**Hand-over note: visit to a maker of student robot kits**

The customer is a specialist maker that sells construction kits to schools through dealers. It wants a four-wheeled, radio-driven competition robot that herds balls over the floor, sold as a kit of parts. It expects 2,000 a year. The price is in the middle: schools compare, but they reuse the parts for years.

**The game**
- The field is indoors, flat and about 5 m across its diagonal.
- The robot starts inside a 457 mm cube, ready to play.
- It drives under a bar 200 mm above the floor.
- It gathers softballs, 97 mm across and 0.19 kg each. Two must be able to enter side by side. It pushes four at once and should not lose them all in a turn.
- With its back it pushes a light inflated ball, 750 mm across, which must not ride up on the electronics.
- It runs at 0.5 m/s or more when empty, and turns on the spot.

**Knocks**
- The middle of the front and the middle of the back each take a 25 N push.
- Anything that reaches out ahead must bear what the robot's own drive can press on it. After brushing a wall it must be ready again without a hand.

**What it must fit**
- The maker's grid: 4.6 mm square holes at 12.7 mm, No. 8-32 screws and 3.18 mm square drive shafts. Pupils must be able to rebuild it with hand tools.
- The 7.2 V packs that schools already charge, 131 x 46 x 24 mm.
- Hand transmitters on 75.41 to 75.99 MHz, usable over the whole field.

**Handling**
- It weighs at most 2.5 kg, so that a pupil can lift it with one hand.
- Between matches the battery and the radio channel are changed with nothing else taken apart.

The designer's answer:

## What the field asks

Four softballs weigh 4 x 0.19 x 9.81 = 7.5 N. If they drag instead of rolling, at a friction of 0.5, they need 3.7 N. The 457 mm cube sets the reach of the collector, and the 200 mm bar rules out anything tall. The big ball decides the back: its surface leans over whatever it touches.

## Choices of layout

| Question | Taken | Alternative | Why it loses |
|---|---|---|---|
| Collector | two side wings, flared 20° | parallel wings on the same front plate | with the rods at their tips, about 100 mm stays open: one ball; the same mouth needs a plate some 130 mm longer |
| | | 30° flare | about 468 mm over the tips |
| Motors | one a side, geared to both wheels | one a wheel | 4 x 1.5 A = 6 A at stall, over a 4 A fuse, and two more motors to buy |
| Ratio | 60 to 36 teeth, speeding up | direct | 100 rpm on a 70 mm wheel is 0.37 m/s |
| Back | raised beam | bumper alone, 50 mm up | the ball, leaning over it, would press on the battery |
| Aerial | 1 m of wire laid through the robot | 300 mm whip on the upper deck | 427 mm high, over the bar's 200 |

## A funnel that folds

Each wing is a perforated plate of 190.5 x 63.5 mm. The robot is 446 mm long from tip rods to apron. One more hole in the wing adds 12 mm and breaks the 457 mm limit.

Two 89 mm rods point inward from each tip. Balls that run to one side in a turn lie behind them. The price is the mouth: 410 mm over the tips, but about 232 mm between the rods. Two balls (194 mm) pass, while a ball met outside the gap is pushed aside.

Turning at stall, with no loss in the gears, the motors could press 25 x 101.9 / 356 = 7.2 N on a tip. At the wing's screws that gives 7.2 x 171 = 1,230 N mm on a net section of 40.5 x 1.2 mm, or 126 MPa. DC01 can yield from about 140 MPa, so the wings and the front plate are S355.

Each hinge has a torsion spring of 2 mm wire that gives 0.6 N m open and 0.95 N m folded by 40°. Folded, that is 0.95 / 0.186 = 5.1 N at the tip. This is below the motors' 7.2 N, but with the grip worked out below the wheels slip in a turn at 9.8 x 101.9 / 356 = 2.8 N. So it takes a knock or a hand to fold the wing, and the spring opens it again. Moulded stops take the load at both ends of travel.

## Drive and grip

The bought gear motor gives 0.73 N m at stall, 0.25 N m lasting (estimated) and 100 rpm.

| Per side, at the floor | Thrust |
|---|---|
| Four balls, dragging | 1.9 N |
| Turning on the spot | 2.4 N |
| Motor, lasting: 0.25 x 0.9 / 1.67 / 0.035 | 3.9 N |
| Motor, stall: 0.73 x 0.9 / 1.67 / 0.035 | 11.3 N |

The mass centre should lie about 24 mm ahead of the middle, an estimate still to be tested. The front axle then carries 22.6 x 74.8 / 101.6 = 16.6 N. With rubber all round (friction 0.8) it would hold 13.3 N sideways against 4.8 N at the rear, and the robot would swing its tail about its front wheels. Slick front treads (0.3, assumed; it takes a hard grade of TPE) bring the front down to 5.0 N, so it turns near its middle. They also limit the push to about 5.0 + 4.8 = 9.8 N.

Gear centres are 50.8 mm, four holes of the grid. Each shaft turns in two acetal blocks, whose pegs locate in the rail's square holes. The 4.3 mm journal clears the shaft's 4.08 mm corners and keeps it off the steel. A front wheel's 8.3 N acts about 16 mm outside the middle of the outer block and bends the axle to 34 MPa at its corners; sliding sideways in a turn adds 2.5 x 35 = 88 N mm, which makes 56 MPa.

## Keeping the big ball off

The beam stands 127 mm up on two posts. A 750 mm ball that rests on the floor against it stays about 57 mm from the controller's case. A 25 N push puts 12.5 x 76 = 950 N mm on each post, 42 MPa in the bored aluminium hexagon. The 6.35 mm post would barely cover the square hole under it, so a 12 mm washer goes between. A plastic apron closes most of the space below the beam.

## Weight and sheet

The sheet parts weigh about 1.1 kg: 1.2 mm in general, 1.5 mm for the front plate and 2 mm for the battery tray. With 0.8 kg of bought parts and about 0.4 kg of mouldings, tyres, shafts and the rest, the robot comes to about 2.3 kg. All in 2 mm the sheet parts would add 0.6 kg and take it to about 2.9 kg.

## Pieces, materials, processes

At 2,000 robots, 8,000 rails a year carry a progressive die. The other perforated plates, except the battery tray, share a turret's square and diamond punches. Mouldings need draft and a clear parting line.

| Piece | Material | Process |
|---|---|---|
| Chassis rails | DC01 | progressive die, zinc |
| Bumpers, beam, decks | DC01 | turret punched, bent where needed, zinc |
| Front and wing plates | S355 | turret punched, zinc |
| Battery tray | DC01 | laser cut, bent, zinc |
| Axles, motor shafts | C45 | sawn square bar, zinc |
| Gears, bearing blocks | acetal | injection moulded |
| Hubs, controller and receiver cases | ABS | injection moulded |
| Front treads / rear tyres | TPE / natural rubber | injection moulded / pressed and cured |
| Hinge leaves | PA6-GF30 | injection moulded |
| Wing springs | spring steel | coiled |
| Throat card / apron | card / PP | die cut, folded |
| Circuit boards | FR4 | etched, soldered |

Bought: motors, battery, standoffs, collars, spacers, fasteners, sockets, plugs, power switch, crystal, aerial clips and mast, cable ties, battery straps and tape.

## Leads and aerial

Motor leads leave the top of the controller, pass down to a tie on the lower deck and run on to the motors. A four-wire handset cable joins controller and receiver. A quarter wave at 75.41 MHz is 299,792 / 75.41 / 4 = 994 mm. The wire is held by nylon clips, a nylon mast and the card's crease, never directly by steel.

## Assembly and service

1. Fit blocks and motors to the rails; set each shaft's inner collar, gear and spacer on the bench.
2. Join the inner rails by the bumpers, push in the shafts and close each side with its outer rail.
3. Add posts, front plate, wheels, decks, card, leads and beam.
4. Pin each hinge with its spring slack. Hook the free leg into the front plate, lever the leaf home with the wing and screw it on. Then fit the tip rods.
5. Screw in the battery tray from below. Fit the crystal and the battery last.

Two hook-and-loop straps, 25 mm wide, hold the pack on its tray. Taped down, it would come out only with the tray, by two screws from below, and each spare pack would need its own tray or fresh tape. With the straps open it slides up the tray and out to the right. Its underside passes the corner of the lower deck at a height of 79.1 mm, which leaves 79.1 - 75.5 = 3.6 mm.

## Check against the brief

| Target | Verdict |
|---|---|
| 457 mm cube | met: 446 x 410 mm, about 170 mm high with leads |
| 200 mm bar | met: about 170 mm |
| Two balls abreast | met: 232 mm for 194 mm |
| Push four balls | 9.8 N of grip for 3.7 N; to be tested |
| Hold balls in a turn | to be tested |
| Big ball off the electronics | 57 mm clear while the ball stays on the floor; the beam pushes below its centre, so whether a hard push lifts it is to be tested |
| 0.5 m/s empty | 0.61 m/s free running; to be tested |
| Turn on the spot | 2.4 N needed, 3.9 N lasting; to be tested |
| 25 N, front and back | front: met, the plate lies against the bumper, whose flange (92 mm³ net) bends to 25 x 127 / 4 / 92 = 9 MPa of DC01's 140; back: posts at 42 MPa, the bumper's flange under them to be tested |
| Drive's force on a wing | in a turn, 126 MPa in the wing plate, of S355's 355; a head-on push against the tip rods to be tested: 9.8 N on one rod's end puts 9.8 x 85 = 830 N mm on the plate at a single screw, and the local bending there must first be worked out |
| Ready again after a wall | to be tested; if both wings fold together, the rods meet at 37° |
| Grid, screws, shafts, pack, hand tools | met for the frame, which comes apart with hex keys and a nut spanner; the motors take No. 6-32 screws and the cases tapping screws, a miss: both need No. 8-32 screws, unless the customer, who is yet to be asked, allows these |
| Radio over the field | to be tested; a low, wound wire receives less than an upright one |
| 2.5 kg | about 2.3 kg estimated; to be weighed |
| Battery and channel change | channel: met, the crystal pulls out, with 23 mm free above it for its 6 mm pins; battery: met, a plug and two straps free the pack, which slides out alone while the tray stays screwed down. Whether the straps hold it in a knock is to be tested |
| Middle price | not costed; to be worked out from the parts list before release |
| Parts reused for years | not shown: folded, the wing springs bear 32 x 950 / (π x 2³) = 1,210 MPa, or about 1,500 at the inside of the tight coils, and their fatigue life is still to be calculated; wear of gears and blocks to be tested |

Weak spots, still open: the thin wings and front plate bend for good from about 14 N at a tip (estimated), so a careless hand can spoil them; they need thicker plates, unless the customer, who is yet to be asked, will take them as spares. The large gears clear the floor by only 2 mm, which suits a flat field and nothing rougher.

design.py (build123d, millimetres) builds the pieces and their assembly, and ends with product, the parts list, where each made piece names the folder of its shop programs. Its other words: bodies: what moves as one, the first standing still; joins: how the copies of a body hold; joints: a tree, each at 0 in the pose drawn; stops: copies that meet at the end of a range; couples: gears, screws, belts and cables; rolls: how it runs on the floor; springs: their two ends; cables: drawn only; order: each copy with the way it comes from, and how far; show: about six seconds of the product at work; along: threaded on before the wire is fixed; yearly: how many are made in a year; spec: the ratings, loads, sizes and flows of such a product; drives: what moves each axis. Part 1 of 2:

FILE: design.py
"""Four-wheeled herding robot, built from a perforated-steel competition kit. The funnel points to -x; the robot's left is -y."""

from math import acos, asin, atan2, cos, degrees, hypot, pi, radians, sin, tan

from build123d import *


LEFT, RIGHT = SIDES = (-1, 1)
ON_BASE = (Align.CENTER, Align.CENTER, Align.MIN)
DRAFT, ROOT_R = 1, 0.6

# Kit grid and sheet steel
PITCH = 12.7
HALF = PITCH / 2
SQUARE, DIAMOND = 4.6, 2.8
SHEET, BEND_R = 1.2, 1.0

# Fasteners: No. 8-32 UNC for the frame, No. 6-32 UNC for the motors
UNC8, UNC6, UNC_PITCH = 4.17, 3.5, 0.794
SCREW_CLEAR = 4.5
INSERT_SCREW, SHORT_SCREW, LONG_SCREW, PIVOT_SCREW, SET_SCREW = 6.35, 9.5, 12.7, 63.5, 4
NUT_FLATS, NUT_H, NUT_WASHER, LOCK_NUT_H = 8.7, 3.2, 0.7, 6
INSERT_D, INSERT_H, INSERT_FLANGE, INSERT_HOLE = 5.6, 4.7, (7, 0.7), 5.5
CLINCH_D, CLINCH_H, CLINCH_SHANK, CLINCH_HOLE = 7.9, 2, (5.45, 1.4), 5.4  # self-clinching nut 8-32
STANDOFF_FLATS, STANDOFF_CHAMFER = 6.35, 0.4
TAP_DRILL, TAP_DEPTH, DRILL_DEPTH = 3.4, 11, 13.5
LOWER_STANDOFF, UPPER_STANDOFF, POST, TIP_ROD = 2 * PITCH, 4 * PITCH, 6 * PITCH, 7 * PITCH

# Chassis; an angle is (holes along it, rows in the flange, rows in the web, shortened at each end)
RAIL, BUMPER, BEAM = (16, 1, 2, BEND_R), (14, 2, 2, 0), (30, 1, 1, 0)
WHEEL_D = 70
AXLE_Z, AXLE_X = WHEEL_D / 2, 4 * PITCH
OUTER_Y, INNER_Y, END_X = BUMPER[0] * HALF, 5 * PITCH, RAIL[0] * HALF
RAIL_TOP = AXLE_Z + PITCH + SHEET
BUMPER_TOP = RAIL_TOP + SHEET
FRONT_PLATE, WING_PLATE = (24, 5), (15, 5)
FRONT_T = 1.5
FRONT_X, FRONT_Z = -END_X - SHEET - FRONT_T, RAIL_TOP - HALF
FRONT_SCREWS = [(s * 3.5 * PITCH, -row * PITCH) for s in SIDES for row in (0, 1)]
POST_X, POST_Y = END_X - HALF, OUTER_Y - HALF
POST_WASHER = (12, 4.3, 1)  # ISO 7093 M4, under each rear post
BEAM_Z = BUMPER_TOP + POST_WASHER[2] + POST

# Drive
SHAFT, SHAFT_R, SHAFT_CHAMFER = 3.18, 0.5, 0.5
SHAFT_BORE, BORE_LAND = 3.32, 3
JOURNAL = 4.3  # 0.2 over the shaft's corners, and 0.3 under the rail's hole, which the shaft never touches
AXLE_L, MOTOR_SHAFT_L, SHAFT_IN_MOTOR = 5.5 * PITCH, 4 * PITCH, 6
BEARING_D, BEARING_H, BEARING_WEB = 11, 5.5, (8, 3)
PEG_W, PEG_H, PEG_LEAD, PILOT_PLAY = 1.3, 1, 5, 0.1  # a block's pegs stand in the corners of the rail's holes; their lead-in is in degrees
PILOT_D, PILOT_H, PILOT_SEAT = 5.4, 1, 1.2  # the motor's two pilots, and the depth of their seats in a block
COLLAR_D, COLLAR_W, COLLAR_BORE, COLLAR_CHAMFER = 11, 6.35, 4.4, 0.3
SPACER_D, SPACER_BORE, SPACER_W, END_PLAY = 9, 4.3, 1.5, 0.15
MODULE, PRESSURE, BACKLASH = 25.4 / 24, 20, 0.25  # 24 diametral pitch
MOTOR_TEETH, AXLE_TEETH = 60, 36
GEAR_FACE, GEAR_RIM, GEAR_WEB, GEAR_HUB_D, GEAR_HUB_W = 6, 2.2, 2, 9, 10.2
GEAR_Y = INNER_Y + SHEET + 2 * END_PLAY + SPACER_W + GEAR_HUB_W / 2
MOTOR_SIZE, MOTOR_OVERHANG, MOTOR_POSTS, MOTOR_THREAD = (40, 20, 38), 10, 14, 9
MOTOR_Y, MOTOR_SCREWS = INNER_Y - BEARING_H, (PITCH, 2 * PITCH)
MOTOR_LEAD = (MOTOR_SIZE[0] - MOTOR_OVERHANG + 2, 0, -MOTOR_POSTS - MOTOR_SIZE[2] + 6)
MOTOR_RATED, MOTOR_STALL, MOTOR_SPEED = 0.25, 0.73, 600  # N m, N m, degrees a second
STEP_UP, MESH_EFFICIENCY = MOTOR_TEETH / AXLE_TEETH, 0.9

# Wheels
HUB_D, HUB_W, RIM_W, RIM_WALL, RIM_RIB_W = 10, 20, 16, 2.8, 2.5
SPOKES, SPOKE_W, SPOKE_H, SPOKE_SWIRL = 8, 2.2, 10, 52
FRONT_RIM_R, FRONT_WINDOW_R, REAR_RIM_R = 32, 26, 22
RIM_WELL, RIM_LIP, RIM_RAMP, TYRE_STRETCH = 0.8, 1.2, 1.5, 0.025  # the stretch is a share of the rim's size
REAR_TYRE_W, REAR_CROWN, FRONT_CROWN = 18, 8, 2
WHEEL_Y = OUTER_Y + SHEET + 2 * END_PLAY + SPACER_W + HUB_W / 2
AXLE_END_Y = WHEEL_Y + HUB_W / 2 + COLLAR_W + SHAFT_CHAMFER

# Wing hinges
WING_ANGLE = 20
WING_FOLD = 40  # one wing alone; folded together, their tip rods meet at 37
HINGE_Y, HINGE_STAND = 147.5, 10.2
LEAF_T, KNUCKLE_R, KNUCKLE_STAND, PIVOT_BORE, PIVOT_LEAD = 3.2, 4, 7.7, 4.4, 0.4
EAR_T, EAR_STEP, EAR_NOSE, HINGE_DRAFT = 4, 24.5, 10, 0.6
KNUCKLE_GAP = 0.3
LOBE_R = 5
FOLDED = radians(WING_FOLD - WING_ANGLE)
WING_HEEL = (HINGE_STAND - LEAF_T - (KNUCKLE_STAND + SHEET) * sin(FOLDED)) / cos(FOLDED)  # the root edge meets the fixed leaf when folded
WING_SCREWS = [(1.5 * PITCH - WING_HEEL, row * PITCH) for row in (-2, 0, 2)]
TIP_RODS = [((WING_PLATE[0] - 0.5) * PITCH - WING_HEEL, row * PITCH) for row in (-2, 2)]
LEAF_SCREWS = [(HINGE_Y - (FRONT_PLATE[0] - 3) * HALF, row * PITCH) for row in (-2, -1, 1, 2)]

# A torsion spring on each pivot holds the wing open with 0.6 N m, and winds tighter, to 0.95 N m, as a wall folds it.
# One leg hooks into a hole of the wing, the other into a hole of the front plate.
SPRING_WIRE, SPRING_R, SPRING_COILS, SPRING_PRELOAD = 2, 4, 12, 65  # the preload is in degrees
SPRING_L, WING_LEG, FIXED_LEG, LEG_NOTCH = 2 * PITCH, 23, 14, 4.6
SPRING_BAY = SPRING_L + SPRING_WIRE + 2 * KNUCKLE_GAP
KNUCKLE_END = EAR_STEP - EAR_T / 2 - KNUCKLE_GAP
KNUCKLE_L, KNUCKLE_Y = KNUCKLE_END - SPRING_BAY / 2, (KNUCKLE_END + SPRING_BAY / 2) / 2
KNUCKLE_POCKET = (3.6, 2.8)
HINGE_HALF = EAR_STEP + EAR_T / 2
WING_HOOK = (WING_SCREWS[0][0] + SQUARE / 2, -KNUCKLE_STAND - SHEET)  # the edges that the legs bear on, from the pivot
FIXED_HOOK = (LEAF_SCREWS[0][0] - PITCH - SQUARE / 2, -HINGE_STAND)
WING_LEG_ANGLE, FIXED_LEG_ANGLE = (
    lean + degrees(atan2(z, x) + way * asin((SPRING_R + SPRING_WIRE / 2) / hypot(x, z)))
    for (x, z), lean, way in ((WING_HOOK, 90 + WING_ANGLE, -1), (FIXED_HOOK, 0, 1))
)
SPRING_TURN = 360 * SPRING_COILS + (FIXED_LEG_ANGLE - WING_LEG_ANGLE + 180) % 360
SPRING_PITCH = SPRING_L * 360 / SPRING_TURN

# Decks
DECK_X = -6 * PITCH
LOWER_DECK, DECK_TAB, UPPER_DECK = (7, 10), (2, 3), (7, 8)
LOWER_Z = RAIL_TOP + LOWER_STANDOFF
UPPER_Z = LOWER_Z + SHEET + UPPER_STANDOFF
LIP_L, LIP_ANGLE, LIP_ROW = 1.5 * PITCH, 55, PITCH
LOWER_STANDOFFS = [(x * PITCH, s * (INNER_Y - HALF)) for x, s in ((-5.5, LEFT), (2.5, LEFT), (-5.5, RIGHT), (0.5, RIGHT))]
UPPER_STANDOFFS = [(x * PITCH, s * 3.5 * PITCH) for x, s in ((-5.5, LEFT), (-5.5, RIGHT), (-1.5, RIGHT))]

# Cable tie on the lower deck, for the motor leads
TIE_W, TIE_T, TIE_RISE, TIE_HEAD = 2.5, 1, 1.5, (4.5, 4.5, 3.5)
LEAD_TIE = (0, 1.5 * PITCH)

# Battery: six sub-C cells, 7.2 V
BATTERY_L, BATTERY_W, BATTERY_H, BATTERY_CAP, CAP_WALL = 131, 46, 24, 14, 0.6
BATTERY_START, TAPE_T = -15, 0.4
STRAP_STARTS, STRAP_W, STRAP_T = (10, 75), 25, 1.5
TRAY_FEET = ((6.5 * PITCH, -4.5 * PITCH), (1.5 * PITCH, 6.5 * PITCH))  # each is screwed from below, where a key goes straight in
TRAY_SPAN = hypot(TRAY_FEET[1][0] - TRAY_FEET[0][0], TRAY_FEET[1][1] - TRAY_FEET[0][1])
TRAY_SKEW = degrees(atan2(TRAY_FEET[1][1] - TRAY_FEET[0][1], TRAY_FEET[1][0] - TRAY_FEET[0][0]))
TRAY_T, TRAY_CORNER, TRAY_TOE, TRAY_HEEL, TRAY_RISE, TRAY_TILT, TRAY_SHOULDER = 2, 6, HALF, 8.5, 12, 7, 6
TRAY_SHELF, TRAY_HOLES = 97, (7, 2)
TRAY_LINE = [
    (-TRAY_TOE, TRAY_T / 2), (TRAY_HEEL, TRAY_T / 2), (TRAY_HEEL, TRAY_RISE),
    (TRAY_SPAN + TRAY_HEEL, TRAY_RISE + TRAY_SPAN * tan(radians(TRAY_TILT))),
    (TRAY_SPAN + TRAY_HEEL, TRAY_T / 2 - SHEET), (TRAY_SPAN - TRAY_TOE, TRAY_T / 2 - SHEET),
]

# Throat card and rear apron
SOFT_T, SOFT_R = 1, 1.5
CARD_W, CARD_BOTTOM, CARD_CREASE, CARD_TOP, CARD_LEAN = 220, 12, 96, 26, 32
CARD_EAR = [(2, 0), (CARD_TOP, 0), (49, 9), (24, 30), (16, 15)]
CARD_FLAP = [(0, 0), (62, 0), (41, 54)]
CARD_SCREWS = [(s * k * PITCH, FRONT_Z + 2 * PITCH) for s in SIDES for k in (2.5, 6.5)]
CARD_HEAD_HOLE = 9
APRON_W, APRON_STRIP, APRON_DROP, APRON_LEAN, APRON_TAB = 292, 15, 49, 17, (16, 27)
APRON_SCREWS = [s * k * PITCH for s in SIDES for k in (3.5, 10.5)]

# Controller
BOARD_T = 1.6
CONTROLLER_X, CONTROLLER_SIZE, CONTROLLER_H, CONTROLLER_WALL = -2.5 * PITCH, (100, 96), 23.5, 1.8
CONTROLLER_CORNER, CONTROLLER_EDGE, CONTROLLER_SLOPES = 6, 2.4, (5, 13)
FOOT_H, FOOT_D, FOOT_TOP = 2.6, 9.4, 5.6
FEET = [(a * 2 * PITCH, b * 1.5 * PITCH) for a in SIDES for b in SIDES]
CONTROLLER_BOARD, CONTROLLER_BOARD_Z = (92, 88), 7
CONTROLLER_SEAM = CONTROLLER_BOARD_Z + BOARD_T
CONTROLLER_BOSSES = [(a * 40, b * 37.5) for a in SIDES for b in SIDES]
CONTROLLER_BOSS = (7.6, 5.2, 3.2, 2.4)  # boss, spigot, clearance and pilot for a 2.9 tapping screw
SPIGOT_H, SPIGOT_PLAY = 1, 0.3
PIN_PITCH, BANK_W = 2.54, 10
SENSOR_BANK, MOTOR_BANK = (-14, -28, 18, 19.4), (-18, 28, 15, 15.4)  # x, y, ports, height
MOTOR_PORTS, MOTOR_PLUG_H = (0, 7), 7
MOTOR_KEY = 8  # the blind place between the motor and the interrupt ports
PORT_X, PORT_PLAY = 48.5, 0.3
JACK_L, JACK_H, JACK_MOUTH, JACK_PEG_D = 18, 11.5, 10, 3.2
RADIO_JACK, SERIAL_JACK = (11.2, 7.7, 7.5, 7.9), (13.2, 9.8, 10.16, 7.9)  # 4P4C and 6P6C: width, mouth, peg spacing, pegs behind the face
SWITCH_Y, SERIAL_Y, RADIO_YS, POWER_Y = -28.5, -15.5, (10.5, -2), 25.5  # the switch stands a finger's width and more from the plugs
POWER_SOCKET, POWER_MOUTH, POWER_PLUG_OUT = (16, 13, 10), (11, 10.6, 7), 9
SWITCH_SIZE = (8, 7, 6)

# Receiver
RECEIVER_AT, RECEIVER_SIZE, RECEIVER_H, RECEIVER_WALL = (-3 * PITCH, -HALF), (26, 57), 19.6, 1.5
RECEIVER_CORNER, RECEIVER_EDGE, RECEIVER_SLOPES = 2.5, 1.8, (1, 1)
RECEIVER_BOARD, RECEIVER_BOARD_Z = (21.5, 52.5), 4.2
RECEIVER_SEAM = RECEIVER_BOARD_Z + BOARD_T
RECEIVER_BOSSES = [(5.5, -5), (-5.5, 21)]
RECEIVER_BOSS, RECEIVER_SINK = (6.6, 4.4, 2.5, 1.8), (4.6, 2.2)  # for a 2.2 tapping screw
RECEIVER_EARS, RECEIVER_EAR_T = [(s * 1.5 * PITCH, 0) for s in SIDES], 2
RECEIVER_JACK_Y = -28
CRYSTAL_AT, CRYSTAL_D, CRYSTAL_OUT, CRYSTAL_HEAD, CRYSTAL_WAIST = (5.5, 8), 8, 8, 2.5, (5.5, 4.5)
CRYSTAL_SOCKET, CRYSTAL_PINS, CRYSTAL_GRIP = (3.6, 7, 6.5), 3.8, 0.015
AERIAL_X, AERIAL_NOTCH = 8.6, 2.2

# Aerial: a quarter wave of insulated wire, which only plastic and card hold. It hangs in a loop between the left wheels.
# From there it crosses under the lower deck, winds up a mast behind the controller and ends along the back of the card
AERIAL_WIRE = 1.5
CLIP_STAND, CLIP_STEM, CLIP_EYE, CLIP_FLANGE = 12, 2.4, (3.6, 2.4), (7, 1)
CLIP_PLAY, CLIP_BARB, CLIP_ARROW, CLIP_WALL = 0.2, 0.4, 6, 0.7
CLIP_ON_DECK, CLIPS_UNDER_DECK = (-2.5 * PITCH, -4.5 * PITCH), [(1.5 * PITCH, -3.5 * PITCH), (-2.5 * PITCH, 4.5 * PITCH)]
MAST_AT, MAST_D, MAST_L = (-2.5 * PITCH, OUTER_Y - HALF), 9.5, 7 * PITCH  # on the right outer rail, ahead of the battery's way out
MAST_TIE_Z, WINDING_TURNS, WINDING_LEAD = (27, 82), 10.75, 11  # the lead is the rise from a tie to the nearest turn
WINDING_R = (MAST_D + AERIAL_WIRE) / 2
AERIAL_TAPE, AERIAL_TAPE_GAP = (180, 19), 3  # length and width; it lifts off the card this far to each side of the wire


# Sketches and features that several pieces share

def perforated(columns, rows, tab=None):
    """The kit's plate from its corner: square holes, with diamonds between them that also notch the edges."""
    with BuildSketch() as plate:
        fields = [(0, columns, rows)] + ([(columns, *tab)] if tab else [])
        for start, across, up in fields:
            with Locations((start * PITCH, 0)):
                Rectangle(across * PITCH, up * PITCH, align=Align.MIN)
        for start, across, up in fields:
            with Locations(((start + across / 2) * PITCH, up * HALF)):
                with GridLocations(PITCH, PITCH, across, up):
                    Rectangle(SQUARE, SQUARE, mode=Mode.SUBTRACT)
                with GridLocations(PITCH, PITCH, across + 1, up + 1):
                    Rectangle(DIAMOND, DIAMOND, rotation=45, mode=Mode.SUBTRACT)
    return plate.sketch


def hole_rows(columns, rows):
    """Rows of square holes, centred on x and starting at y = 0, with a staggered row between two."""
    with BuildSketch() as holes:
        with Locations((0, rows * HALF)):
            with GridLocations(PITCH, PITCH, columns, rows):
                Rectangle(SQUARE, SQUARE)
            if rows > 1:
                with GridLocations(PITCH, PITCH, columns - 1, rows - 1):
                    Rectangle(SQUARE, SQUARE)
    return holes.sketch


def bent_section(middle_line, thickness=SHEET, radius=BEND_R):
    with BuildSketch() as section:
        with BuildLine():
            FilletPolyline(*middle_line, radius=radius + thickness / 2)
        trace(line_width=thickness)
    return section.sketch


def outline(points, plane=Plane.XY):
    with BuildSketch(plane) as shape:
        with BuildLine():
            Polyline(*points, close=True)
        make_face()
    return shape.sketch


def fold(edge, start, end, angle, thickness, radius):
    """Adds a bend along the x axis of the plane `edge`, toward its z if the angle is positive, and gives the plane of the next panel."""
    axis = Axis(edge.from_local_coords((0, 0, thickness + radius if angle > 0 else -radius)), edge.x_dir * (1 if angle > 0 else -1))
    face = outline([(start, 0), (end, 0), (end, thickness), (start, thickness)], Plane(edge.origin, edge.x_dir, -edge.y_dir))
    revolve(face, axis, abs(angle))
    swung = lambda way: way.rotate(Axis((0, 0, 0), axis.direction), abs(angle))
    return Plane(axis.position + swung(edge.origin - axis.position), edge.x_dir, swung(edge.z_dir))


def turned(half_section):
    """Adds a body of revolution about z from (radius, z) points."""
    revolve(outline(half_section, Plane.XZ), Axis.Z)


def tapered(d, height, mode=Mode.ADD, down=False):
    """A boss or a cored hole with draft, d across at its root."""
    Cone(d / 2, d / 2 - height * tan(radians(DRAFT)), height, rotation=(180 if down else 0, 0, 0), align=ON_BASE, mode=mode)


def round_roots(body, z, radius):
    """Rounds the corners where bosses of that radius meet a wall at the height z."""
    circles = body.edges().filter_by(GeomType.CIRCLE).filter_by_position(Axis.Z, z - 0.01, z + 0.01)
    fillet(circles.filter_by(lambda e: abs(e.radius - radius) < 0.1), ROOT_R)


def square_bore(width, lead=0.4):
    """Straight in the middle, drafted beyond, with a lead-in at each end."""
    land = min(BORE_LAND, width / 2 - 2 * lead)
    mouth = SHAFT_BORE + 2 * (width / 2 - lead - land) * tan(radians(DRAFT))
    with BuildPart() as bore:
        for z, side in ((0, SHAFT_BORE), (land, SHAFT_BORE), (width / 2 - lead, mouth), (width / 2, mouth + 2 * lead)):
            with BuildSketch(Plane.XY.offset(z)):
                Rectangle(side, side)
        mirror(loft(ruled=True), Plane.XY)
    return bore.part


def drafted_ring(inner, outer, width):
    """A ring about z, thickest at its middle plane."""
    lean = width / 2 * tan(radians(DRAFT))
    inside = [(inner + lean, width / 2), (inner, 0), (inner + lean, -width / 2)] if inner else [(0, width / 2), (0, -width / 2)]
    turned([(outer - lean, -width / 2), (outer, 0), (outer - lean, width / 2), *inside])


def rib_section(width, height):
    lean = height / 2 * tan(radians(DRAFT))
    half = [(width / 2 - lean, -height / 2), (width / 2, 0), (width / 2 - lean, height / 2)]
    return half + [(-a, -b) for a, b in half]


# Sheet steel

def angle_bar(columns, flange_rows, web_rows, short):
    """Along x, with the inside corner on the x axis; the flange runs to +y and the web hangs down."""
    half_length = columns * HALF - short
    with BuildPart() as bar:
        with BuildSketch(Plane.YZ):
            add(bent_section([(flange_rows * PITCH, SHEET / 2), (-SHEET / 2, SHEET / 2), (-SHEET / 2, -web_rows * PITCH)]))
        extrude(amount=half_length, both=True)
        for plane, rows in ((Plane.XY, flange_rows), (Plane(Vector(), (-1, 0, 0), (0, -1, 0)), web_rows)):
            with BuildSketch(plane):
                add(hole_rows(columns, rows))
                with Locations(*[(s * half_length, rows * PITCH) for s in SIDES]):
                    Rectangle(DIAMOND, DIAMOND, rotation=45)
            extrude(amount=SHEET, mode=Mode.SUBTRACT)
    return bar.part


def make_chassis_rail():
    return angle_bar(*RAIL)


def make_bumper():
    return angle_bar(*BUMPER)


def make_rear_beam():
    return angle_bar(*BEAM)


def flat_plate(columns, rows, tab=None, thickness=SHEET):
    with BuildPart() as plate:
        extrude(perforated(columns, rows, tab), thickness)
    return plate.part


def make_front_plate():
    return flat_plate(*FRONT_PLATE, thickness=FRONT_T)


def make_wing_plate():
    return flat_plate(*WING_PLATE)


def make_lower_deck():
    return flat_plate(*LOWER_DECK, DECK_TAB)


def make_upper_deck():
    """A plate under the controller; its front lip is bent down behind the card."""
    columns, rows = UPPER_DECK
    with BuildPart() as deck:
        with BuildSketch():
            Rectangle(columns * PITCH, rows * PITCH, align=Align.MIN)
            with Locations((columns * HALF, rows * HALF)), GridLocations(PITCH, PITCH, columns, rows):
                Rectangle(SQUARE, SQUARE, mode=Mode.SUBTRACT)
            with Locations(((columns + 1) * HALF, rows * HALF)), GridLocations(PITCH, PITCH, columns, rows + 1):
                Rectangle(DIAMOND, DIAMOND, rotation=45, mode=Mode.SUBTRACT)
        extrude(amount=SHEET)
        lip = fold(Plane(Vector(), (0, 1, 0), (0, 0, 1)), 0, rows * PITCH, -LIP_ANGLE, SHEET, BEND_R)
        with BuildSketch(lip):
            Rectangle(rows * PITCH, LIP_L, align=Align.MIN)
            with Locations((rows * HALF, LIP_ROW)), GridLocations(PITCH, PITCH, rows, 1):
                Rectangle(SQUARE, SQUARE, mode=Mode.SUBTRACT)
            with Locations((rows * HALF, LIP_L)), GridLocations(PITCH, PITCH, rows + 1, 1):
                Rectangle(DIAMOND, DIAMOND, rotation=45, mode=Mode.SUBTRACT)
        extrude(amount=SHEET)
    return deck.part


TRAY_TOP = Pos(TRAY_HEEL, 0, TRAY_RISE) * Rot(0, -TRAY_TILT, 0)


def make_battery_tray():
    # A sloping bridge from the rear bumper to the right outer rail; it stays in place when the battery is changed
    with BuildPart() as tray:
        with BuildSketch(Plane.XZ):
            add(bent_section(TRAY_LINE, TRAY_T))
        extrude(amount=HALF, both=True)
        toes = [TRAY_LINE[0][0], TRAY_LINE[-1][0]]
        fillet(tray.edges().filter_by(Axis.Z).filter_by(lambda e: any(abs(e.center().X - x) < 0.01 for x in toes)), TRAY_CORNER)
        with Locations(TRAY_TOP * Pos(TRAY_SHOULDER + TRAY_SHELF / 2, 0, 0)):
            Box(TRAY_SHELF, TRAY_HOLES[1] * PITCH, TRAY_T)
            with GridLocations(PITCH, PITCH, *TRAY_HOLES):
                Box(SQUARE, SQUARE, TRAY_T, mode=Mode.SUBTRACT)
        with Locations((0, 0), (TRAY_SPAN, 0)):
            Cylinder(CLINCH_HOLE / 2, 4 * TRAY_T, mode=Mode.SUBTRACT)
    return tray.part


# Card and plastic sheet

def make_throat_card():
    """x runs to the robot's left, y up from the floor, z forward."""
    half = CARD_W / 2
    with BuildPart() as card:
        with BuildSketch():
            with Locations((-half, CARD_BOTTOM)):
                Rectangle(CARD_W, CARD_CREASE - CARD_BOTTOM, align=Align.MIN)
            with Locations(*CARD_SCREWS):
                Circle(SCREW_CLEAR / 2, mode=Mode.SUBTRACT)
            with Locations(*[(x, FRONT_Z + z) for x, z in FRONT_SCREWS]):
                Circle(CARD_HEAD_HOLE / 2, mode=Mode.SUBTRACT)
        extrude(amount=SOFT_T)
        top = fold(Plane((0, CARD_CREASE, 0)), -half, half, -CARD_LEAN, SOFT_T, SOFT_R)
        extrude(outline([(-half, 0), (half, 0), (half, CARD_TOP), (-half, CARD_TOP)], top), SOFT_T, dir=top.z_dir)
        left_edge = Plane(top.from_local_coords((half, 0, 0)), -top.y_dir, top.z_dir)
        ear = fold(left_edge, -CARD_EAR[1][0], -CARD_EAR[0][0], -90, SOFT_T, SOFT_R)
        extrude(outline([(-along, out) for along, out in CARD_EAR], ear), SOFT_T, dir=ear.z_dir)
        flap = fold(Plane((-half, CARD_BOTTOM, 0), (0, 1, 0), (0, 0, 1)), 0, CARD_FLAP[1][0], 90, SOFT_T, SOFT_R)
        extrude(outline(CARD_FLAP, flap), SOFT_T, dir=flap.z_dir)
    return card.part


def apron_skirt():
    half, (tab_w, tab_l) = APRON_W / 2, APRON_TAB
    side = [(half, 0), (half, APRON_DROP + tab_l), (half - tab_w, APRON_DROP + tab_l), (half - tab_w, APRON_DROP)]
    return side + [(-x, y) for x, y in reversed(side)]


def make_apron():
    """x runs along the beam, y down from its top, z rearward."""
    with BuildPart() as apron:
        with BuildSketch():
            Rectangle(APRON_W, APRON_STRIP, align=(Align.CENTER, Align.MIN))
            with Locations(*[(x, HALF) for x in APRON_SCREWS]):
                Circle(SCREW_CLEAR / 2, mode=Mode.SUBTRACT)
        extrude(amount=SOFT_T)
        skirt = fold(Plane((0, APRON_STRIP, 0)), -APRON_W / 2, APRON_W / 2, APRON_LEAN, SOFT_T, SOFT_R)
        extrude(outline(apron_skirt(), skirt), SOFT_T, dir=skirt.z_dir)
    return apron.part


# Shafts cut from bar, and the bought standoffs and collars

def chamfer_ends(radius, size, length):
    """Turns a chamfer on the corners at both ends of a bar that stands on z = 0."""
    for end, way in ((0, 1), (length, -1)):
        cut = outline([(radius - size, end), (radius + size, end), (radius + size, end + way * 2 * size)], Plane.XZ)
        revolve(cut, Axis.Z, mode=Mode.SUBTRACT)


STANDOFF_R = STANDOFF_FLATS / 2 / cos(pi / 6)
SHAFT_CORNER_R = (SHAFT / 2 - SHAFT_R) * 2 ** 0.5 + SHAFT_R


def tapped_through(length):
    return length < 3 * TAP_DEPTH


def standoff(length):
    """Tapped No. 8-32 UNC at both ends."""
    with BuildPart() as bar:
        with BuildSketch():
            RegularPolygon(STANDOFF_R, 6)
        extrude(amount=length)
        chamfer_ends(STANDOFF_R, STANDOFF_CHAMFER, length)
        if tapped_through(length):
            Hole(UNC8 / 2)
        else:
            with Locations(Pos(0, 0, length), Rot(180, 0, 0)):
                CounterBoreHole(TAP_DRILL / 2, UNC8 / 2, TAP_DEPTH, DRILL_DEPTH)
    return bar.part


def make_lower_standoff():
    return standoff(LOWER_STANDOFF)


def make_upper_standoff():
    return standoff(UPPER_STANDOFF)


def make_rear_post():
    return standoff(POST)


def make_tip_rod():
    return standoff(TIP_ROD)


def square_shaft(length):
    with BuildPart() as bar:
        with BuildSketch():
            RectangleRounded(SHAFT, SHAFT, SHAFT_R)
        extrude(amount=length)
        chamfer_ends(SHAFT_CORNER_R, SHAFT_CHAMFER, length)
    return bar.part


def make_axle():
    return square_shaft(AXLE_L)


def make_motor_shaft():
    return square_shaft(MOTOR_SHAFT_L)


def make_collar():
    with BuildPart() as collar:
        Cylinder(COLLAR_D / 2, COLLAR_W, align=ON_BASE)
        Hole(COLLAR_BORE / 2)
        chamfer(collar.edges().filter_by(GeomType.CIRCLE), COLLAR_CHAMFER)
        with Locations(Pos(COLLAR_D / 2, 0, COLLAR_W / 2) * Rot(0, 90, 0)):
            Hole(UNC8 / 2, COLLAR_D / 2)
    return collar.part


# Moulded drive pieces

def make_bearing_block():
    """Three holes on the kit's grid: any one is the journal, and the other two take the screws. Four pegs round each key it to the rail."""
    peg_pitch = SQUARE - PILOT_PLAY - PEG_W
    with BuildPart() as block:
        with BuildSketch():
            Rectangle(2 * PITCH, BEARING_WEB[0])
        extrude(amount=BEARING_WEB[1], taper=DRAFT)
        with GridLocations(PITCH, 0, 3, 1):
            tapered(BEARING_D, BEARING_H)
        with BuildSketch():
            with GridLocations(PITCH, 0, 3, 1), GridLocations(peg_pitch, peg_pitch, 2, 2):
                RectangleRounded(PEG_W, PEG_W, 0.2)
        extrude(amount=-PEG_H, taper=PEG_LEAD)
        with Locations((0, 0, BEARING_H)), GridLocations(PITCH, 0, 3, 1):
            Hole((PILOT_D + PILOT_PLAY) / 2, PILOT_SEAT)
        with Locations((0, 0, BEARING_H - PILOT_SEAT)), GridLocations(PITCH, 0, 3, 1):
            CounterSinkHole(JOURNAL / 2, JOURNAL / 2 + 0.3, counter_sink_angle=90)
    return block.part


def root_radius(teeth):
    return MODULE * (teeth / 2 - 1.25)


def involute_teeth(teeth, phase):
    pitch_r, root_r = MODULE * teeth / 2, root_radius(teeth)
    base_r, tip_r = pitch_r * cos(radians(PRESSURE)), pitch_r + MODULE

    def half_tooth(r):
        involute = lambda a: tan(a) - a
        return (pi * MODULE / 2 - BACKLASH / 2) / (2 * pitch_r) + involute(radians(PRESSURE)) - involute(acos(min(base_r / r, 1)))

    def flank(k, side):
        middle = 2 * pi * (k + phase) / teeth
        radii = [root_r + (tip_r - root_r) * step / 4 for step in range(5)]
        return [(r * cos(middle + side * half_tooth(r)), r * sin(middle + side * half_tooth(r))) for r in radii]

    with BuildSketch() as profile:
        with BuildLine():
            for k in range(teeth):
                rising, falling = flank(k, -1), flank(k, 1)
                Spline(*rising)
                Line(rising[-1], falling[-1])
                Spline(*reversed(falling))
                Line(falling[0], flank(k + 1, -1)[0])
        make_face()
    return profile.sketch


def spur_gear(teeth, phase, ribs, hole_circles, bossed):
    rim_r = root_radius(teeth) - GEAR_RIM
    with BuildPart() as gear:
        extrude(involute_teeth(teeth, phase), GEAR_FACE / 2, both=True)
        for face in (Plane.XY, Plane(Vector(), z_dir=(0, 0, -1))):
            with BuildSketch(face.offset(GEAR_WEB / 2)):
                Circle(rim_r)
            extrude(amount=GEAR_FACE / 2, taper=-DRAFT, mode=Mode.SUBTRACT)
        drafted_ring(0, GEAR_HUB_D / 2, GEAR_HUB_W)
        for s in SIDES:
            round_roots(gear, s * GEAR_WEB / 2, rim_r)
            round_roots(gear, s * GEAR_WEB / 2, GEAR_HUB_D / 2)
        rib = extrude(outline(rib_section(1.3, GEAR_FACE - 2), Plane.YZ), rim_r + 1, dir=(1, 0, 0), mode=Mode.PRIVATE)
        with PolarLocations(0, ribs):
            add(rib)
        for k, circle in enumerate(hole_circles):
            with PolarLocations(circle, ribs // len(hole_circles), start_angle=(k + 0.5) * 360 / ribs):
                if bossed:
                    Cylinder(SCREW_CLEAR / 2 + 1.3, GEAR_FACE - 2)
                Hole(SCREW_CLEAR / 2)
        add(square_bore(GEAR_HUB_W), mode=Mode.SUBTRACT)
    return gear.part


def make_motor_gear():
    return spur_gear(MOTOR_TEETH, 0, 8, MOTOR_SCREWS, True)  # its holes let a key through to the motor's screws


def make_axle_gear():
    return spur_gear(AXLE_TEETH, 0.5, 4, [10], False)


def tyre_seat(rim_r, width):
    """The rim's outside as (radius, z): a shallow well between two lips."""
    half = [(rim_r, width / 2), (rim_r, RIM_W / 2 - RIM_LIP), (rim_r - RIM_WELL, RIM_W / 2 - RIM_LIP - RIM_RAMP)]
    return half + [(r, -z) for r, z in reversed(half)]


def wheel_hub(rim_r, window_r):
    """Swirl spokes between a square-bored boss and the rim; z points away from the robot."""
    inside = rim_r - RIM_WALL
    mouth = inside + RIM_W / 2 * tan(radians(DRAFT))
    swirl_r = window_r / 2 / sin(radians(SPOKE_SWIRL))
    with BuildPart() as hub:
        spoke = revolve(outline(rib_section(SPOKE_W, SPOKE_H), Plane.YZ), Axis((0, -swirl_r, 0), (0, 0, -1)), 150, mode=Mode.PRIVATE)
        core = Cylinder(HUB_D / 2 - 1, HUB_W, mode=Mode.PRIVATE)
        with PolarLocations(0, SPOKES):
            add(spoke - core)
        Cylinder(inside + 1, HUB_W, mode=Mode.INTERSECT)
        drafted_ring(0, HUB_D / 2, HUB_W)
        turned([*tyre_seat(rim_r, RIM_W), (mouth, -RIM_W / 2), (inside, 0), (mouth, RIM_W / 2)])
        if window_r < inside:
            drafted_ring(window_r, inside + 1, RIM_RIB_W)
        add(square_bore(HUB_W), mode=Mode.SUBTRACT)
    return hub.part


def make_front_hub():
    return wheel_hub(FRONT_RIM_R, FRONT_WINDOW_R)


def make_rear_hub():
    return wheel_hub(REAR_RIM_R, REAR_RIM_R - RIM_WALL)


def tyre(rim_r, width, crown):
    """Stretched over the rim's lip into its well."""
    with BuildPart() as ring:
        with BuildSketch(Plane.XZ) as section:
            Polygon(*tyre_seat(rim_r * (1 - TYRE_STRETCH), width), (WHEEL_D / 2, -width / 2), (WHEEL_D / 2, width / 2), align=None)
            fillet(section.vertices().group_by(Axis.X)[-1], crown)
        revolve(axis=Axis.Z)
    return ring.part


def make_front_tread():
    return tyre(FRONT_RIM_R, RIM_W, FRONT_CROWN)


def make_rear_tyre():
    return tyre(REAR_RIM_R, REAR_TYRE_W, REAR_CROWN)


# Wing hinges: each leaf lies on z = 0, with the pivot along y

def knuckle(profile, middle, thickness, pivot_z):
    """A slice of the profile (x, z), `thickness` wide at the pivot's height, with draft on both cheeks."""
    reach = 30
    lean = tan(radians(HINGE_DRAFT))
    foot, head = thickness / 2 + pivot_z * lean, thickness / 2 - (reach - pivot_z) * lean
    with BuildPart() as lug:
        extrude(profile, 2 * reach, both=True)
        cheeks = outline([(middle - foot, 0), (middle + foot, 0), (middle + head, reach), (middle - head, reach)], Plane.YZ)
        extrude(cheeks, reach, both=True, mode=Mode.INTERSECT)
    return lug.part


def pivot_bore(pivot_z, half_length):
    """With a lead-in at each end."""
    with Locations(*[Pos(0, s * half_length, pivot_z) * Rot(-90 * s, 0, 0) for s in SIDES]):
        CounterSinkHole(PIVOT_BORE / 2, PIVOT_BORE / 2 + PIVOT_LEAD, half_length, 90)
        Cylinder(PIVOT_BORE / 2 + PIVOT_LEAD, KNUCKLE_GAP, align=ON_BASE, mode=Mode.SUBTRACT)


def make_fixed_leaf():
    """Two ears carry the pivot; the open wing lies against the flanks of their noses. x points inboard."""
    reach, a = KNUCKLE_STAND - LEAF_T, radians(WING_ANGLE)
    on_flank = lambda along: (reach * cos(a) - along * sin(a), HINGE_STAND + reach * sin(a) + along * cos(a))
    shoulder, nose = on_flank(0), on_flank(EAR_NOSE)
    with BuildSketch(Plane.XZ) as ear:
        Polygon((-reach, 0), (shoulder[0] + 0.2, 0), shoulder, nose, (0.5 - reach, nose[1]), align=None)
        fillet(ear.vertices().group_by(Axis.Y)[-1], 2)
    with BuildPart() as leaf:
        with BuildSketch():
            with Locations((-reach - 0.5, 0)):
                RectangleRounded(reach + 0.5 + LEAF_SCREWS[0][0] + LOBE_R, 4 * PITCH + 2 * LOBE_R, 3, align=(Align.MIN, Align.CENTER))
            with Locations((-reach, -SPRING_L / 2)):
                RectangleRounded(4 * reach, LEG_NOTCH, 1, mode=Mode.SUBTRACT)  # for the spring's leg
        extrude(amount=LEAF_T, taper=DRAFT)
        for s in SIDES:
            add(knuckle(ear.sketch, s * EAR_STEP, EAR_T, HINGE_STAND))
        with Locations(*LEAF_SCREWS):
            Hole(SCREW_CLEAR / 2)
        pivot_bore(HINGE_STAND, HINGE_HALF)
    return leaf.part


def make_wing_leaf():
    """Two knuckles with the spring between them, and three lobes for the wing's screws. x points along the wing."""
    foot = KNUCKLE_R + KNUCKLE_STAND * tan(radians(DRAFT))
    with BuildSketch(Plane.XZ) as barrel:
        with BuildLine():
            Polyline((-KNUCKLE_R, KNUCKLE_STAND), (-foot, 0), (foot, 0), (KNUCKLE_R, KNUCKLE_STAND))
            ThreePointArc((KNUCKLE_R, KNUCKLE_STAND), (0, KNUCKLE_STAND + KNUCKLE_R), (-KNUCKLE_R, KNUCKLE_STAND))
        make_face()
    heel = 1.5
    with BuildPart() as leaf:
        with BuildSketch():
            with Locations((heel, 0)):
                Rectangle(EAR_NOSE - heel, 4 * PITCH + 2 * LOBE_R, align=(Align.MIN, Align.CENTER))
            for x, y in WING_SCREWS:
                with Locations((heel, y)):
                    Rectangle(x - heel, 2 * LOBE_R, align=(Align.MIN, Align.CENTER))
            with Locations(*WING_SCREWS):
                Circle(LOBE_R)
            with Locations(*[(heel, s * (2 * PITCH + LOBE_R)) for s in SIDES]):
                Rectangle(4, 2 * LOBE_R - 1, mode=Mode.SUBTRACT)  # room for the pivot's head and nut
            with Locations((heel, 0)):
                Rectangle(3.4, SPRING_BAY, mode=Mode.SUBTRACT)  # room for the spring's coils
            with Locations((EAR_NOSE, SPRING_L / 2)):
                RectangleRounded(3, LEG_NOTCH, 1, mode=Mode.SUBTRACT)  # for the spring's leg
        extrude(amount=LEAF_T)
        for s in SIDES:
            add(knuckle(barrel.sketch, s * KNUCKLE_Y, KNUCKLE_L, KNUCKLE_STAND))
        with GridLocations(0, 2 * KNUCKLE_Y, 1, 2):
            tapered(*KNUCKLE_POCKET, Mode.SUBTRACT)
        with Locations(*WING_SCREWS):
            Hole(SCREW_CLEAR / 2)
        pivot_bore(KNUCKLE_STAND, KNUCKLE_END)
    return leaf.part


def polar(length, angle, z=0):
    return Vector(length * cos(radians(angle)), length * sin(radians(angle)), z)


COIL_START, COIL_END = polar(SPRING_R, WING_LEG_ANGLE + 90, -SPRING_L / 2), polar(SPRING_R, FIXED_LEG_ANGLE - 90, SPRING_L / 2)
WING_LEG_TIP, FIXED_LEG_TIP = COIL_START + polar(WING_LEG, WING_LEG_ANGLE), COIL_END + polar(FIXED_LEG, FIXED_LEG_ANGLE)


def make_wing_spring():
    with BuildPart() as spring:
        with BuildSketch(Plane.XZ):
            with Locations((SPRING_R, 0)):
                RectangleRounded(SPRING_WIRE, SPRING_L + SPRING_WIRE, SPRING_WIRE / 2 - 0.1)
        revolve(axis=Axis.Z)
        for root, tip in ((COIL_START, WING_LEG_TIP), (COIL_END, FIXED_LEG_TIP)):
            with BuildSketch(Plane(tip, z_dir=root - tip)):
                Circle(SPRING_WIRE / 2)
            extrude(amount=(root - tip).length - 0.5)
    return spring.part


# Cases of the controller and the receiver

def case_body(size, seam, end, slopes, corner, edge, wall=0):
    """Half a case, from the seam to the height `end`, narrowing away from the seam; with a wall, the room inside it."""
    way = 1 if end > seam else -1
    end -= way * wall
    halves = [(side / 2 - wall, side / 2 - wall - abs(end - seam) * tan(radians(slope))) for side, slope in zip(size, slopes)]
    with BuildPart() as body:
        for (wide, narrow), plane, mode in zip(halves, (Plane.XZ, Plane.YZ), (Mode.ADD, Mode.INTERSECT)):
            extrude(outline([(-wide, seam), (wide, seam), (narrow, end), (-narrow, end)], plane), max(size), both=True, mode=mode)
        fillet(body.edges().filter_by(lambda e: e.bounding_box().size.Z > 1), corner - wall)
        if edge > wall:
            fillet(body.edges().group_by(Axis.Z)[-1 if way > 0 else 0], edge - wall)
    return body.part


def controller_cover_body(wall=0):
    return case_body(CONTROLLER_SIZE, CONTROLLER_SEAM, CONTROLLER_H, CONTROLLER_SLOPES, CONTROLLER_CORNER, CONTROLLER_EDGE, wall)


def controller_base_body(wall=0):
    return case_body(CONTROLLER_SIZE, CONTROLLER_SEAM, FOOT_H, (2, 2), CONTROLLER_CORNER, CONTROLLER_EDGE, wall)


def receiver_cover_body(wall=0):
    return case_body(RECEIVER_SIZE, RECEIVER_SEAM, RECEIVER_H, RECEIVER_SLOPES, RECEIVER_CORNER, RECEIVER_EDGE, wall)


def receiver_base_body(wall=0):
    """Its widest line is its sole, which carries the ears; the room inside opens upward."""
    with BuildPart() as body:
        with BuildSketch(Plane.XY.offset(RECEIVER_SEAM)):
            RectangleRounded(RECEIVER_SIZE[0] - 2 * wall, RECEIVER_SIZE[1] - 2 * wall, RECEIVER_CORNER - wall)
        extrude(amount=wall - RECEIVER_SEAM, taper=DRAFT if wall else -DRAFT)
    return body.part


def board_seats(places, boss, floor, board_z):
    """Bosses under a board; their spigots pass through it and locate the cover."""
    with Locations(*[(x, y, floor) for x, y in places]):
        tapered(boss[0], board_z - floor)
    with Locations(*[(x, y, board_z) for x, y in places]):
        tapered(boss[1], BOARD_T + SPIGOT_H)
    with Locations(*places):
        tapered(boss[2] + 0.3, board_z + BOARD_T + SPIGOT_H, Mode.SUBTRACT)


def cover_bosses(places, boss, ceiling, seam):
    with Locations(*[(x, y, ceiling) for x, y in places]):
        tapered(boss[0] + 0.4, ceiling - seam, down=True)
    with Locations(*[(x, y, seam) for x, y in places]):
        tapered(boss[1] + SPIGOT_PLAY, SPIGOT_H + SPIGOT_PLAY, Mode.SUBTRACT)
        Cone(boss[3] / 2 + 0.05, boss[3] / 2 - 0.1, ceiling - seam, align=ON_BASE, mode=Mode.SUBTRACT)


def port_notch(plane, start, end, seam, height, depth):
    """An opening in a cover's end wall, open to the seam."""
    lean = height * tan(radians(DRAFT))
    notch = outline([(start - lean, seam), (end + lean, seam), (end, seam + height), (start, seam + height)], plane)
    extrude(notch, depth, both=True, mode=Mode.SUBTRACT)


def bank_length(bank):
    return (bank[2] + 2) * PIN_PITCH


def make_controller_cover():
    end_wall = Plane.YZ.offset(CONTROLLER_SIZE[0] / 2)
    ports = [
        (SERIAL_Y - SERIAL_JACK[0] / 2, max(RADIO_YS) + RADIO_JACK[0] / 2, JACK_H),
        (POWER_Y - POWER_SOCKET[1] / 2, POWER_Y + POWER_SOCKET[1] / 2, POWER_SOCKET[2]),
        (SWITCH_Y - SWITCH_SIZE[1] / 2, SWITCH_Y + SWITCH_SIZE[1] / 2, SWITCH_SIZE[2]),
    ]
    with BuildPart() as cover:
        add(controller_cover_body())
        add(controller_cover_body(CONTROLLER_WALL), mode=Mode.SUBTRACT)
        for start, end, height in ports:
            port_notch(end_wall, start - PORT_PLAY, end + PORT_PLAY, CONTROLLER_SEAM, height + PORT_PLAY, 4)
        cover_bosses(CONTROLLER_BOSSES, CONTROLLER_BOSS, CONTROLLER_H - CONTROLLER_WALL, CONTROLLER_SEAM)
        round_roots(cover, CONTROLLER_H - CONTROLLER_WALL, CONTROLLER_BOSS[0] / 2 + 0.2)
        with BuildSketch(Plane.XY.offset(CONTROLLER_H)):
            for bank in (SENSOR_BANK, MOTOR_BANK):
                with Locations(bank[:2]):
                    RectangleRounded(bank_length(bank) + 2 * PORT_PLAY, BANK_W + 2 * PORT_PLAY, 0.5)
        extrude(amount=-CONTROLLER_WALL, taper=-DRAFT, mode=Mode.SUBTRACT)
    return cover.part


def make_controller_base():
    floor = FOOT_H + CONTROLLER_WALL
    with BuildPart() as base:
        add(controller_base_body())
        add(controller_base_body(CONTROLLER_WALL), mode=Mode.SUBTRACT)
        board_seats(CONTROLLER_BOSSES, CONTROLLER_BOSS, floor, CONTROLLER_BOARD_Z)
        with Locations(*[(x, y, FOOT_H) for x, y in FEET]):
            tapered(FOOT_D, FOOT_H, down=True)
            tapered(FOOT_D, FOOT_TOP - FOOT_H)
            Hole(INSERT_HOLE / 2)
        for z, d in ((floor, CONTROLLER_BOSS[0]), (floor, FOOT_D), (FOOT_H, FOOT_D)):
            round_roots(base, z, d / 2)
    return base.part


def make_receiver_cover():
    end_wall = Plane.XZ.offset(RECEIVER_SIZE[1] / 2)
    jack = RADIO_JACK[0] / 2 + PORT_PLAY
    with BuildPart() as cover:
        add(receiver_cover_body())
        add(receiver_cover_body(RECEIVER_WALL), mode=Mode.SUBTRACT)
        port_notch(end_wall, -jack, jack, RECEIVER_SEAM, JACK_H + PORT_PLAY, 3)
        port_notch(end_wall, AERIAL_X - AERIAL_NOTCH / 2, AERIAL_X + AERIAL_NOTCH / 2, RECEIVER_SEAM, AERIAL_NOTCH, 3)
        cover_bosses(RECEIVER_BOSSES, RECEIVER_BOSS, RECEIVER_H - RECEIVER_WALL, RECEIVER_SEAM)
        with Locations((*CRYSTAL_AT, RECEIVER_H)):
            Hole(CRYSTAL_D / 2 + PORT_PLAY, RECEIVER_WALL)
    return cover.part

def make_receiver_base():
    with BuildPart() as base:
        with BuildSketch():
            SlotCenterToCenter(2 * RECEIVER_EARS[1][0], 2 * LOBE_R)
        extrude(amount=RECEIVER_EAR_T, taper=DRAFT)
        add(receiver_base_body())
        add(receiver_base_body(RECEIVER_WALL), mode=Mode.SUBTRACT)
        board_seats(RECEIVER_BOSSES, (RECEIVER_BOSS[0] + 1, *RECEIVER_BOSS[1:]), RECEIVER_WALL, RECEIVER_BOARD_Z)
        with Locations(*RECEIVER_BOSSES):
            tapered(*RECEIVER_SINK, Mode.SUBTRACT)
        with Locations(*RECEIVER_EARS):
            Hole(SCREW_CLEAR / 2)
    return base.part


# Circuit boards; a socket's origin is on the board under the middle of its face, which looks to +x

BOARD_CORNER = 3
CONTROLLER_JACKS = [(Pos(PORT_X, SERIAL_Y), SERIAL_JACK), *[(Pos(PORT_X, y), RADIO_JACK) for y in RADIO_YS]]
RECEIVER_JACK = (Pos(0, RECEIVER_JACK_Y) * Rot(0, 0, -90), RADIO_JACK)


def jack_pegs(jack):
    return [Pos(-jack[3], s * jack[2] / 2) for s in SIDES]


def bare_board(size, bosses, boss, jacks):
    with BuildPart() as board:
        with BuildSketch():
            RectangleRounded(*size, BOARD_CORNER)
            with Locations(*bosses):
                Circle((boss[1] + SPIGOT_PLAY) / 2, mode=Mode.SUBTRACT)
            with Locations(*[place * peg for place, jack in jacks for peg in jack_pegs(jack)]):
                Circle(JACK_PEG_D / 2, mode=Mode.SUBTRACT)
        extrude(amount=BOARD_T)
    return board.part


def make_controller_board():
    return bare_board(CONTROLLER_BOARD, CONTROLLER_BOSSES, CONTROLLER_BOSS, CONTROLLER_JACKS)


def make_receiver_board():
    return bare_board(RECEIVER_BOARD, RECEIVER_BOSSES, RECEIVER_BOSS, [RECEIVER_JACK])


# Bought electrical parts

BEHIND_FACE = (Align.MAX, Align.CENTER, Align.MIN)
MOUTH_Z, MOUTH_H, LATCH_W, LATCH_H, PLUG_PLAY, MODULAR_PLUG_OUT = 1.5, 6.8, 3.2, 1.8, 0.1, 4


def modular_jack(jack):
    with BuildPart() as body:
        Box(JACK_L, jack[0], JACK_H, align=BEHIND_FACE)
        with Locations((0, 0, MOUTH_Z)):
            Box(JACK_MOUTH, jack[1], MOUTH_H, align=BEHIND_FACE, mode=Mode.SUBTRACT)
            Box(JACK_MOUTH, LATCH_W, MOUTH_H + LATCH_H, align=BEHIND_FACE, mode=Mode.SUBTRACT)
        with Locations(*jack_pegs(jack)):
            Cylinder(JACK_PEG_D / 2 - 0.1, 2 * BOARD_T)
    return body.part


def make_radio_jack():
    return modular_jack(RADIO_JACK)


def make_serial_jack():
    return modular_jack(SERIAL_JACK)


def make_radio_plug():
    with BuildPart() as plug:
        with Locations((MODULAR_PLUG_OUT, 0, MOUTH_Z)):
            Box(JACK_MOUTH + MODULAR_PLUG_OUT, RADIO_JACK[1], MOUTH_H, align=BEHIND_FACE)
            Box(JACK_MOUTH, LATCH_W - PLUG_PLAY, MOUTH_H + LATCH_H - PLUG_PLAY, align=BEHIND_FACE)
    return plug.part


def power_key(length, grip=0):
    """One round and one square pole, so that the battery can't be plugged in reversed."""
    _, wide, high = POWER_MOUTH
    with BuildSketch(Plane.YZ.offset(-POWER_MOUTH[0])) as key:
        with Locations((0, POWER_SOCKET[2] / 2)):
            Rectangle(wide, high + grip)
        fillet(key.vertices().group_by(Axis.X)[0], high / 2 - 0.5)
    return extrude(key.sketch, length, mode=Mode.PRIVATE)


def make_battery_socket():
    with BuildPart() as socket:
        Box(*POWER_SOCKET, align=BEHIND_FACE)
        add(power_key(POWER_MOUTH[0]), mode=Mode.SUBTRACT)
    return socket.part


def make_battery_plug():
    with BuildPart() as plug:
        add(power_key(POWER_MOUTH[0] + POWER_PLUG_OUT, CONTACT_GRIP))
        with Locations((POWER_PLUG_OUT, 0, POWER_SOCKET[2] / 2)):
            Box(POWER_PLUG_OUT - 3, POWER_MOUTH[1] + 1.4, POWER_MOUTH[2] + 1.4, align=(Align.MAX, Align.CENTER, Align.CENTER))
    return plug.part


def make_power_switch():
    with BuildPart() as switch:
        Box(*SWITCH_SIZE, align=BEHIND_FACE)
        with Locations((4, 1, 1.5)):
            Box(4, 2.5, 3, align=BEHIND_FACE)
    return switch.part


PIN_W, PIN_L, CONTACT_GRIP = 0.8, 6, 0.04


def port_x(bank, port):
    return (port - (bank[2] - 1) / 2) * PIN_PITCH


def socket_bank(bank, blind=None):
    with BuildPart() as strip:
        Box(bank_length(bank), BANK_W, bank[3], align=ON_BASE)
        with BuildSketch(Plane.XY.offset(bank[3])):
            with Locations(*[(port_x(bank, port), 0) for port in range(bank[2]) if port != blind]), GridLocations(0, PIN_PITCH, 1, 3):
                Rectangle(PIN_W - CONTACT_GRIP, PIN_W - CONTACT_GRIP)
        extrude(amount=-PIN_L - 0.5, mode=Mode.SUBTRACT)
    return strip.part


def make_sensor_bank():
    return socket_bank(SENSOR_BANK)


def make_motor_bank():
    return socket_bank(MOTOR_BANK, MOTOR_KEY)


def make_motor_plug():
    with BuildPart() as plug:
        Box(PIN_PITCH, 3 * PIN_PITCH, MOTOR_PLUG_H, align=ON_BASE)
        with BuildSketch():
            with GridLocations(0, PIN_PITCH, 1, 3):
                Rectangle(PIN_W, PIN_W)
        extrude(amount=-PIN_L)
    return plug.part


def make_crystal_socket():
    # Two sprung contacts
    with BuildPart() as socket:
        Box(*CRYSTAL_SOCKET, align=ON_BASE)
        with Locations((0, 0, CRYSTAL_SOCKET[2])), GridLocations(0, CRYSTAL_PINS, 1, 2):
            CounterSinkHole((PIN_W - CRYSTAL_GRIP) / 2, PIN_W, PIN_L + 0.2, 90)
    return socket.part


def make_crystal():
    """Its holder stands out of the cover, with a waist under its head to pull it by."""
    top = RECEIVER_H + CRYSTAL_OUT - RECEIVER_SEAM - CRYSTAL_SOCKET[2]
    r, waist_r, head = CRYSTAL_D / 2, CRYSTAL_WAIST[0] / 2, top - CRYSTAL_HEAD
    shoulder = head - CRYSTAL_WAIST[1]
    with BuildPart() as crystal:
        turned([(0, 0), (r, 0), (r, shoulder), (waist_r, shoulder + 1), (waist_r, head - 0.5), (r, head), (r, top), (0, top)])
        fillet(crystal.edges().sort_by(Axis.Z)[-1], 1.5)
        with GridLocations(0, CRYSTAL_PINS, 1, 2):
            Cylinder(PIN_W / 2, PIN_L, align=(Align.CENTER, Align.CENTER, Align.MAX))
    return crystal.part


OUTPUT_D, OUTPUT_DEPTH = 6, 5


def make_motor_case():
    # z is the output's axis, and z = 0 the shoulder of the two screw posts, whose pilots enter the bearing block
    length, width, depth = MOTOR_SIZE
    with BuildPart() as case:
        with BuildSketch(Plane.XY.offset(-MOTOR_POSTS)):
            with Locations((length / 2 - MOTOR_OVERHANG, 0)):
                RectangleRounded(length, width, 2.5)
        extrude(amount=-depth)
        chamfer(case.edges().group_by(Axis.Z)[0], 1)
        with Locations(*[(x, 0) for x in MOTOR_SCREWS]):
            Cylinder(3.8, MOTOR_POSTS, align=(Align.CENTER, Align.CENTER, Align.MAX))
            Cylinder(PILOT_D / 2, PILOT_H, align=ON_BASE)
        chamfer(case.edges().group_by(Axis.Z)[-1], 0.3)
        with Locations(*[(x, 0, PILOT_H) for x in MOTOR_SCREWS]):
            Hole(UNC6 / 2, PILOT_H + MOTOR_THREAD)
        with Locations((0, 0, -MOTOR_POSTS)):
            Hole(OUTPUT_D / 2, OUTPUT_DEPTH)
        with Locations(MOTOR_LEAD):
            Box(3, 6.5, 3.5, align=(Align.MAX, Align.CENTER, Align.CENTER))
    return case.part


def make_motor_output():
    # The output shaft with its overload clutch and square socket
    with BuildPart() as output:
        with Locations((0, 0, -MOTOR_POSTS / 2)):
            Cylinder(6.5, MOTOR_POSTS - 0.6)
        chamfer(output.edges().filter_by(GeomType.CIRCLE), 0.6)
        with Locations((0, 0, -MOTOR_POSTS)):
            Cylinder(OUTPUT_D / 2 - 0.03, 2 * OUTPUT_DEPTH - 0.1)
        with Locations((0, 0, -MOTOR_POSTS / 4)):
            add(square_bore(MOTOR_POSTS / 2 - 0.6), mode=Mode.SUBTRACT)
    return output.part


def battery_section(grow=0):
    with BuildSketch(Plane.YZ) as section:
        with Locations((0, BATTERY_H / 2)):
            SlotOverall(BATTERY_W + 2 * grow, BATTERY_H + 2 * grow)
    return section.sketch


def make_battery():
    with BuildPart() as pack:
        extrude(battery_section(), BATTERY_L / 2 - BATTERY_CAP, both=True)
        extrude(battery_section(-CAP_WALL), BATTERY_L / 2 - CAP_WALL, both=True)
    return pack.part


def make_battery_cap():
    with BuildPart() as cap:
        extrude(battery_section(), BATTERY_CAP)
        fillet(cap.edges().group_by(Axis.X)[-1], 1)
        extrude(battery_section(-CAP_WALL), BATTERY_CAP - CAP_WALL, mode=Mode.SUBTRACT)
    return cap.part


def make_battery_strap():
    """Closed round the battery and its tray."""
    centre_y, centre_z, lean = (BATTERY_W - BATTERY_H) / 2, BATTERY_H / 2, radians(32)
    with BuildPart() as band:
        for grow, mode in ((STRAP_T, Mode.ADD), (0, Mode.SUBTRACT)):
            r = centre_z + grow
            top, side, leave = ((centre_y + r * sin(a), centre_z - r * cos(a)) for a in (pi, pi / 2, lean))
            with BuildSketch(Plane.YZ):
                with BuildLine():
                    ThreePointArc(top, side, leave)
                    Polyline(leave, (PITCH + grow / 2, -TRAY_T - grow), (0, -TRAY_T - grow), (0, top[1]), top)
                make_face()
                mirror(about=Plane.YZ)
            extrude(amount=STRAP_W, mode=mode)
    return band.part


# Bought fasteners; a screw bears on z = 0 and points to -z

def hex_socket(z, flats, depth):
    with BuildSketch(Plane.XY.offset(z)) as socket:
        RegularPolygon(flats / 2, 6, major_radius=False)
    extrude(socket.sketch, -depth, mode=Mode.SUBTRACT)


def button_screw(d, length):
    head_r, head_h = 0.95 * d, 0.53 * d
    with BuildPart() as screw:
        with BuildSketch(Plane.XZ):
            with BuildLine():
                Polyline((head_r / 2, head_h), (0, head_h), (0, -length), (d / 2 - 0.4, -length), (d / 2, 0.4 - length), (d / 2, 0), (head_r, 0), (head_r, 0.4))
                RadiusArc((head_r, 0.4), (head_r / 2, head_h), -1.2 * d)
            make_face()
        revolve(axis=Axis.Z)
        hex_socket(head_h, 0.57 * d, 0.35 * d)
    return screw.part


def make_set_screw():
    with BuildPart() as screw:
        Cylinder(UNC8 / 2, SET_SCREW, align=(Align.CENTER, Align.CENTER, Align.MAX))
        chamfer(screw.edges().sort_by(Axis.Z)[0], 0.7)
        hex_socket(0, 2, 1.6)
    return screw.part


def hex_body(z, height):
    with BuildSketch(Plane.XY.offset(z)) as hexagon:
        RegularPolygon(NUT_FLATS / 2, 6, major_radius=False)
    extrude(hexagon.sketch, height)
    revolve(outline([(NUT_FLATS / 2 - 0.1, z + height), (NUT_FLATS, z + height), (NUT_FLATS, z + height - 2.5)], Plane.XZ), Axis.Z, mode=Mode.SUBTRACT)
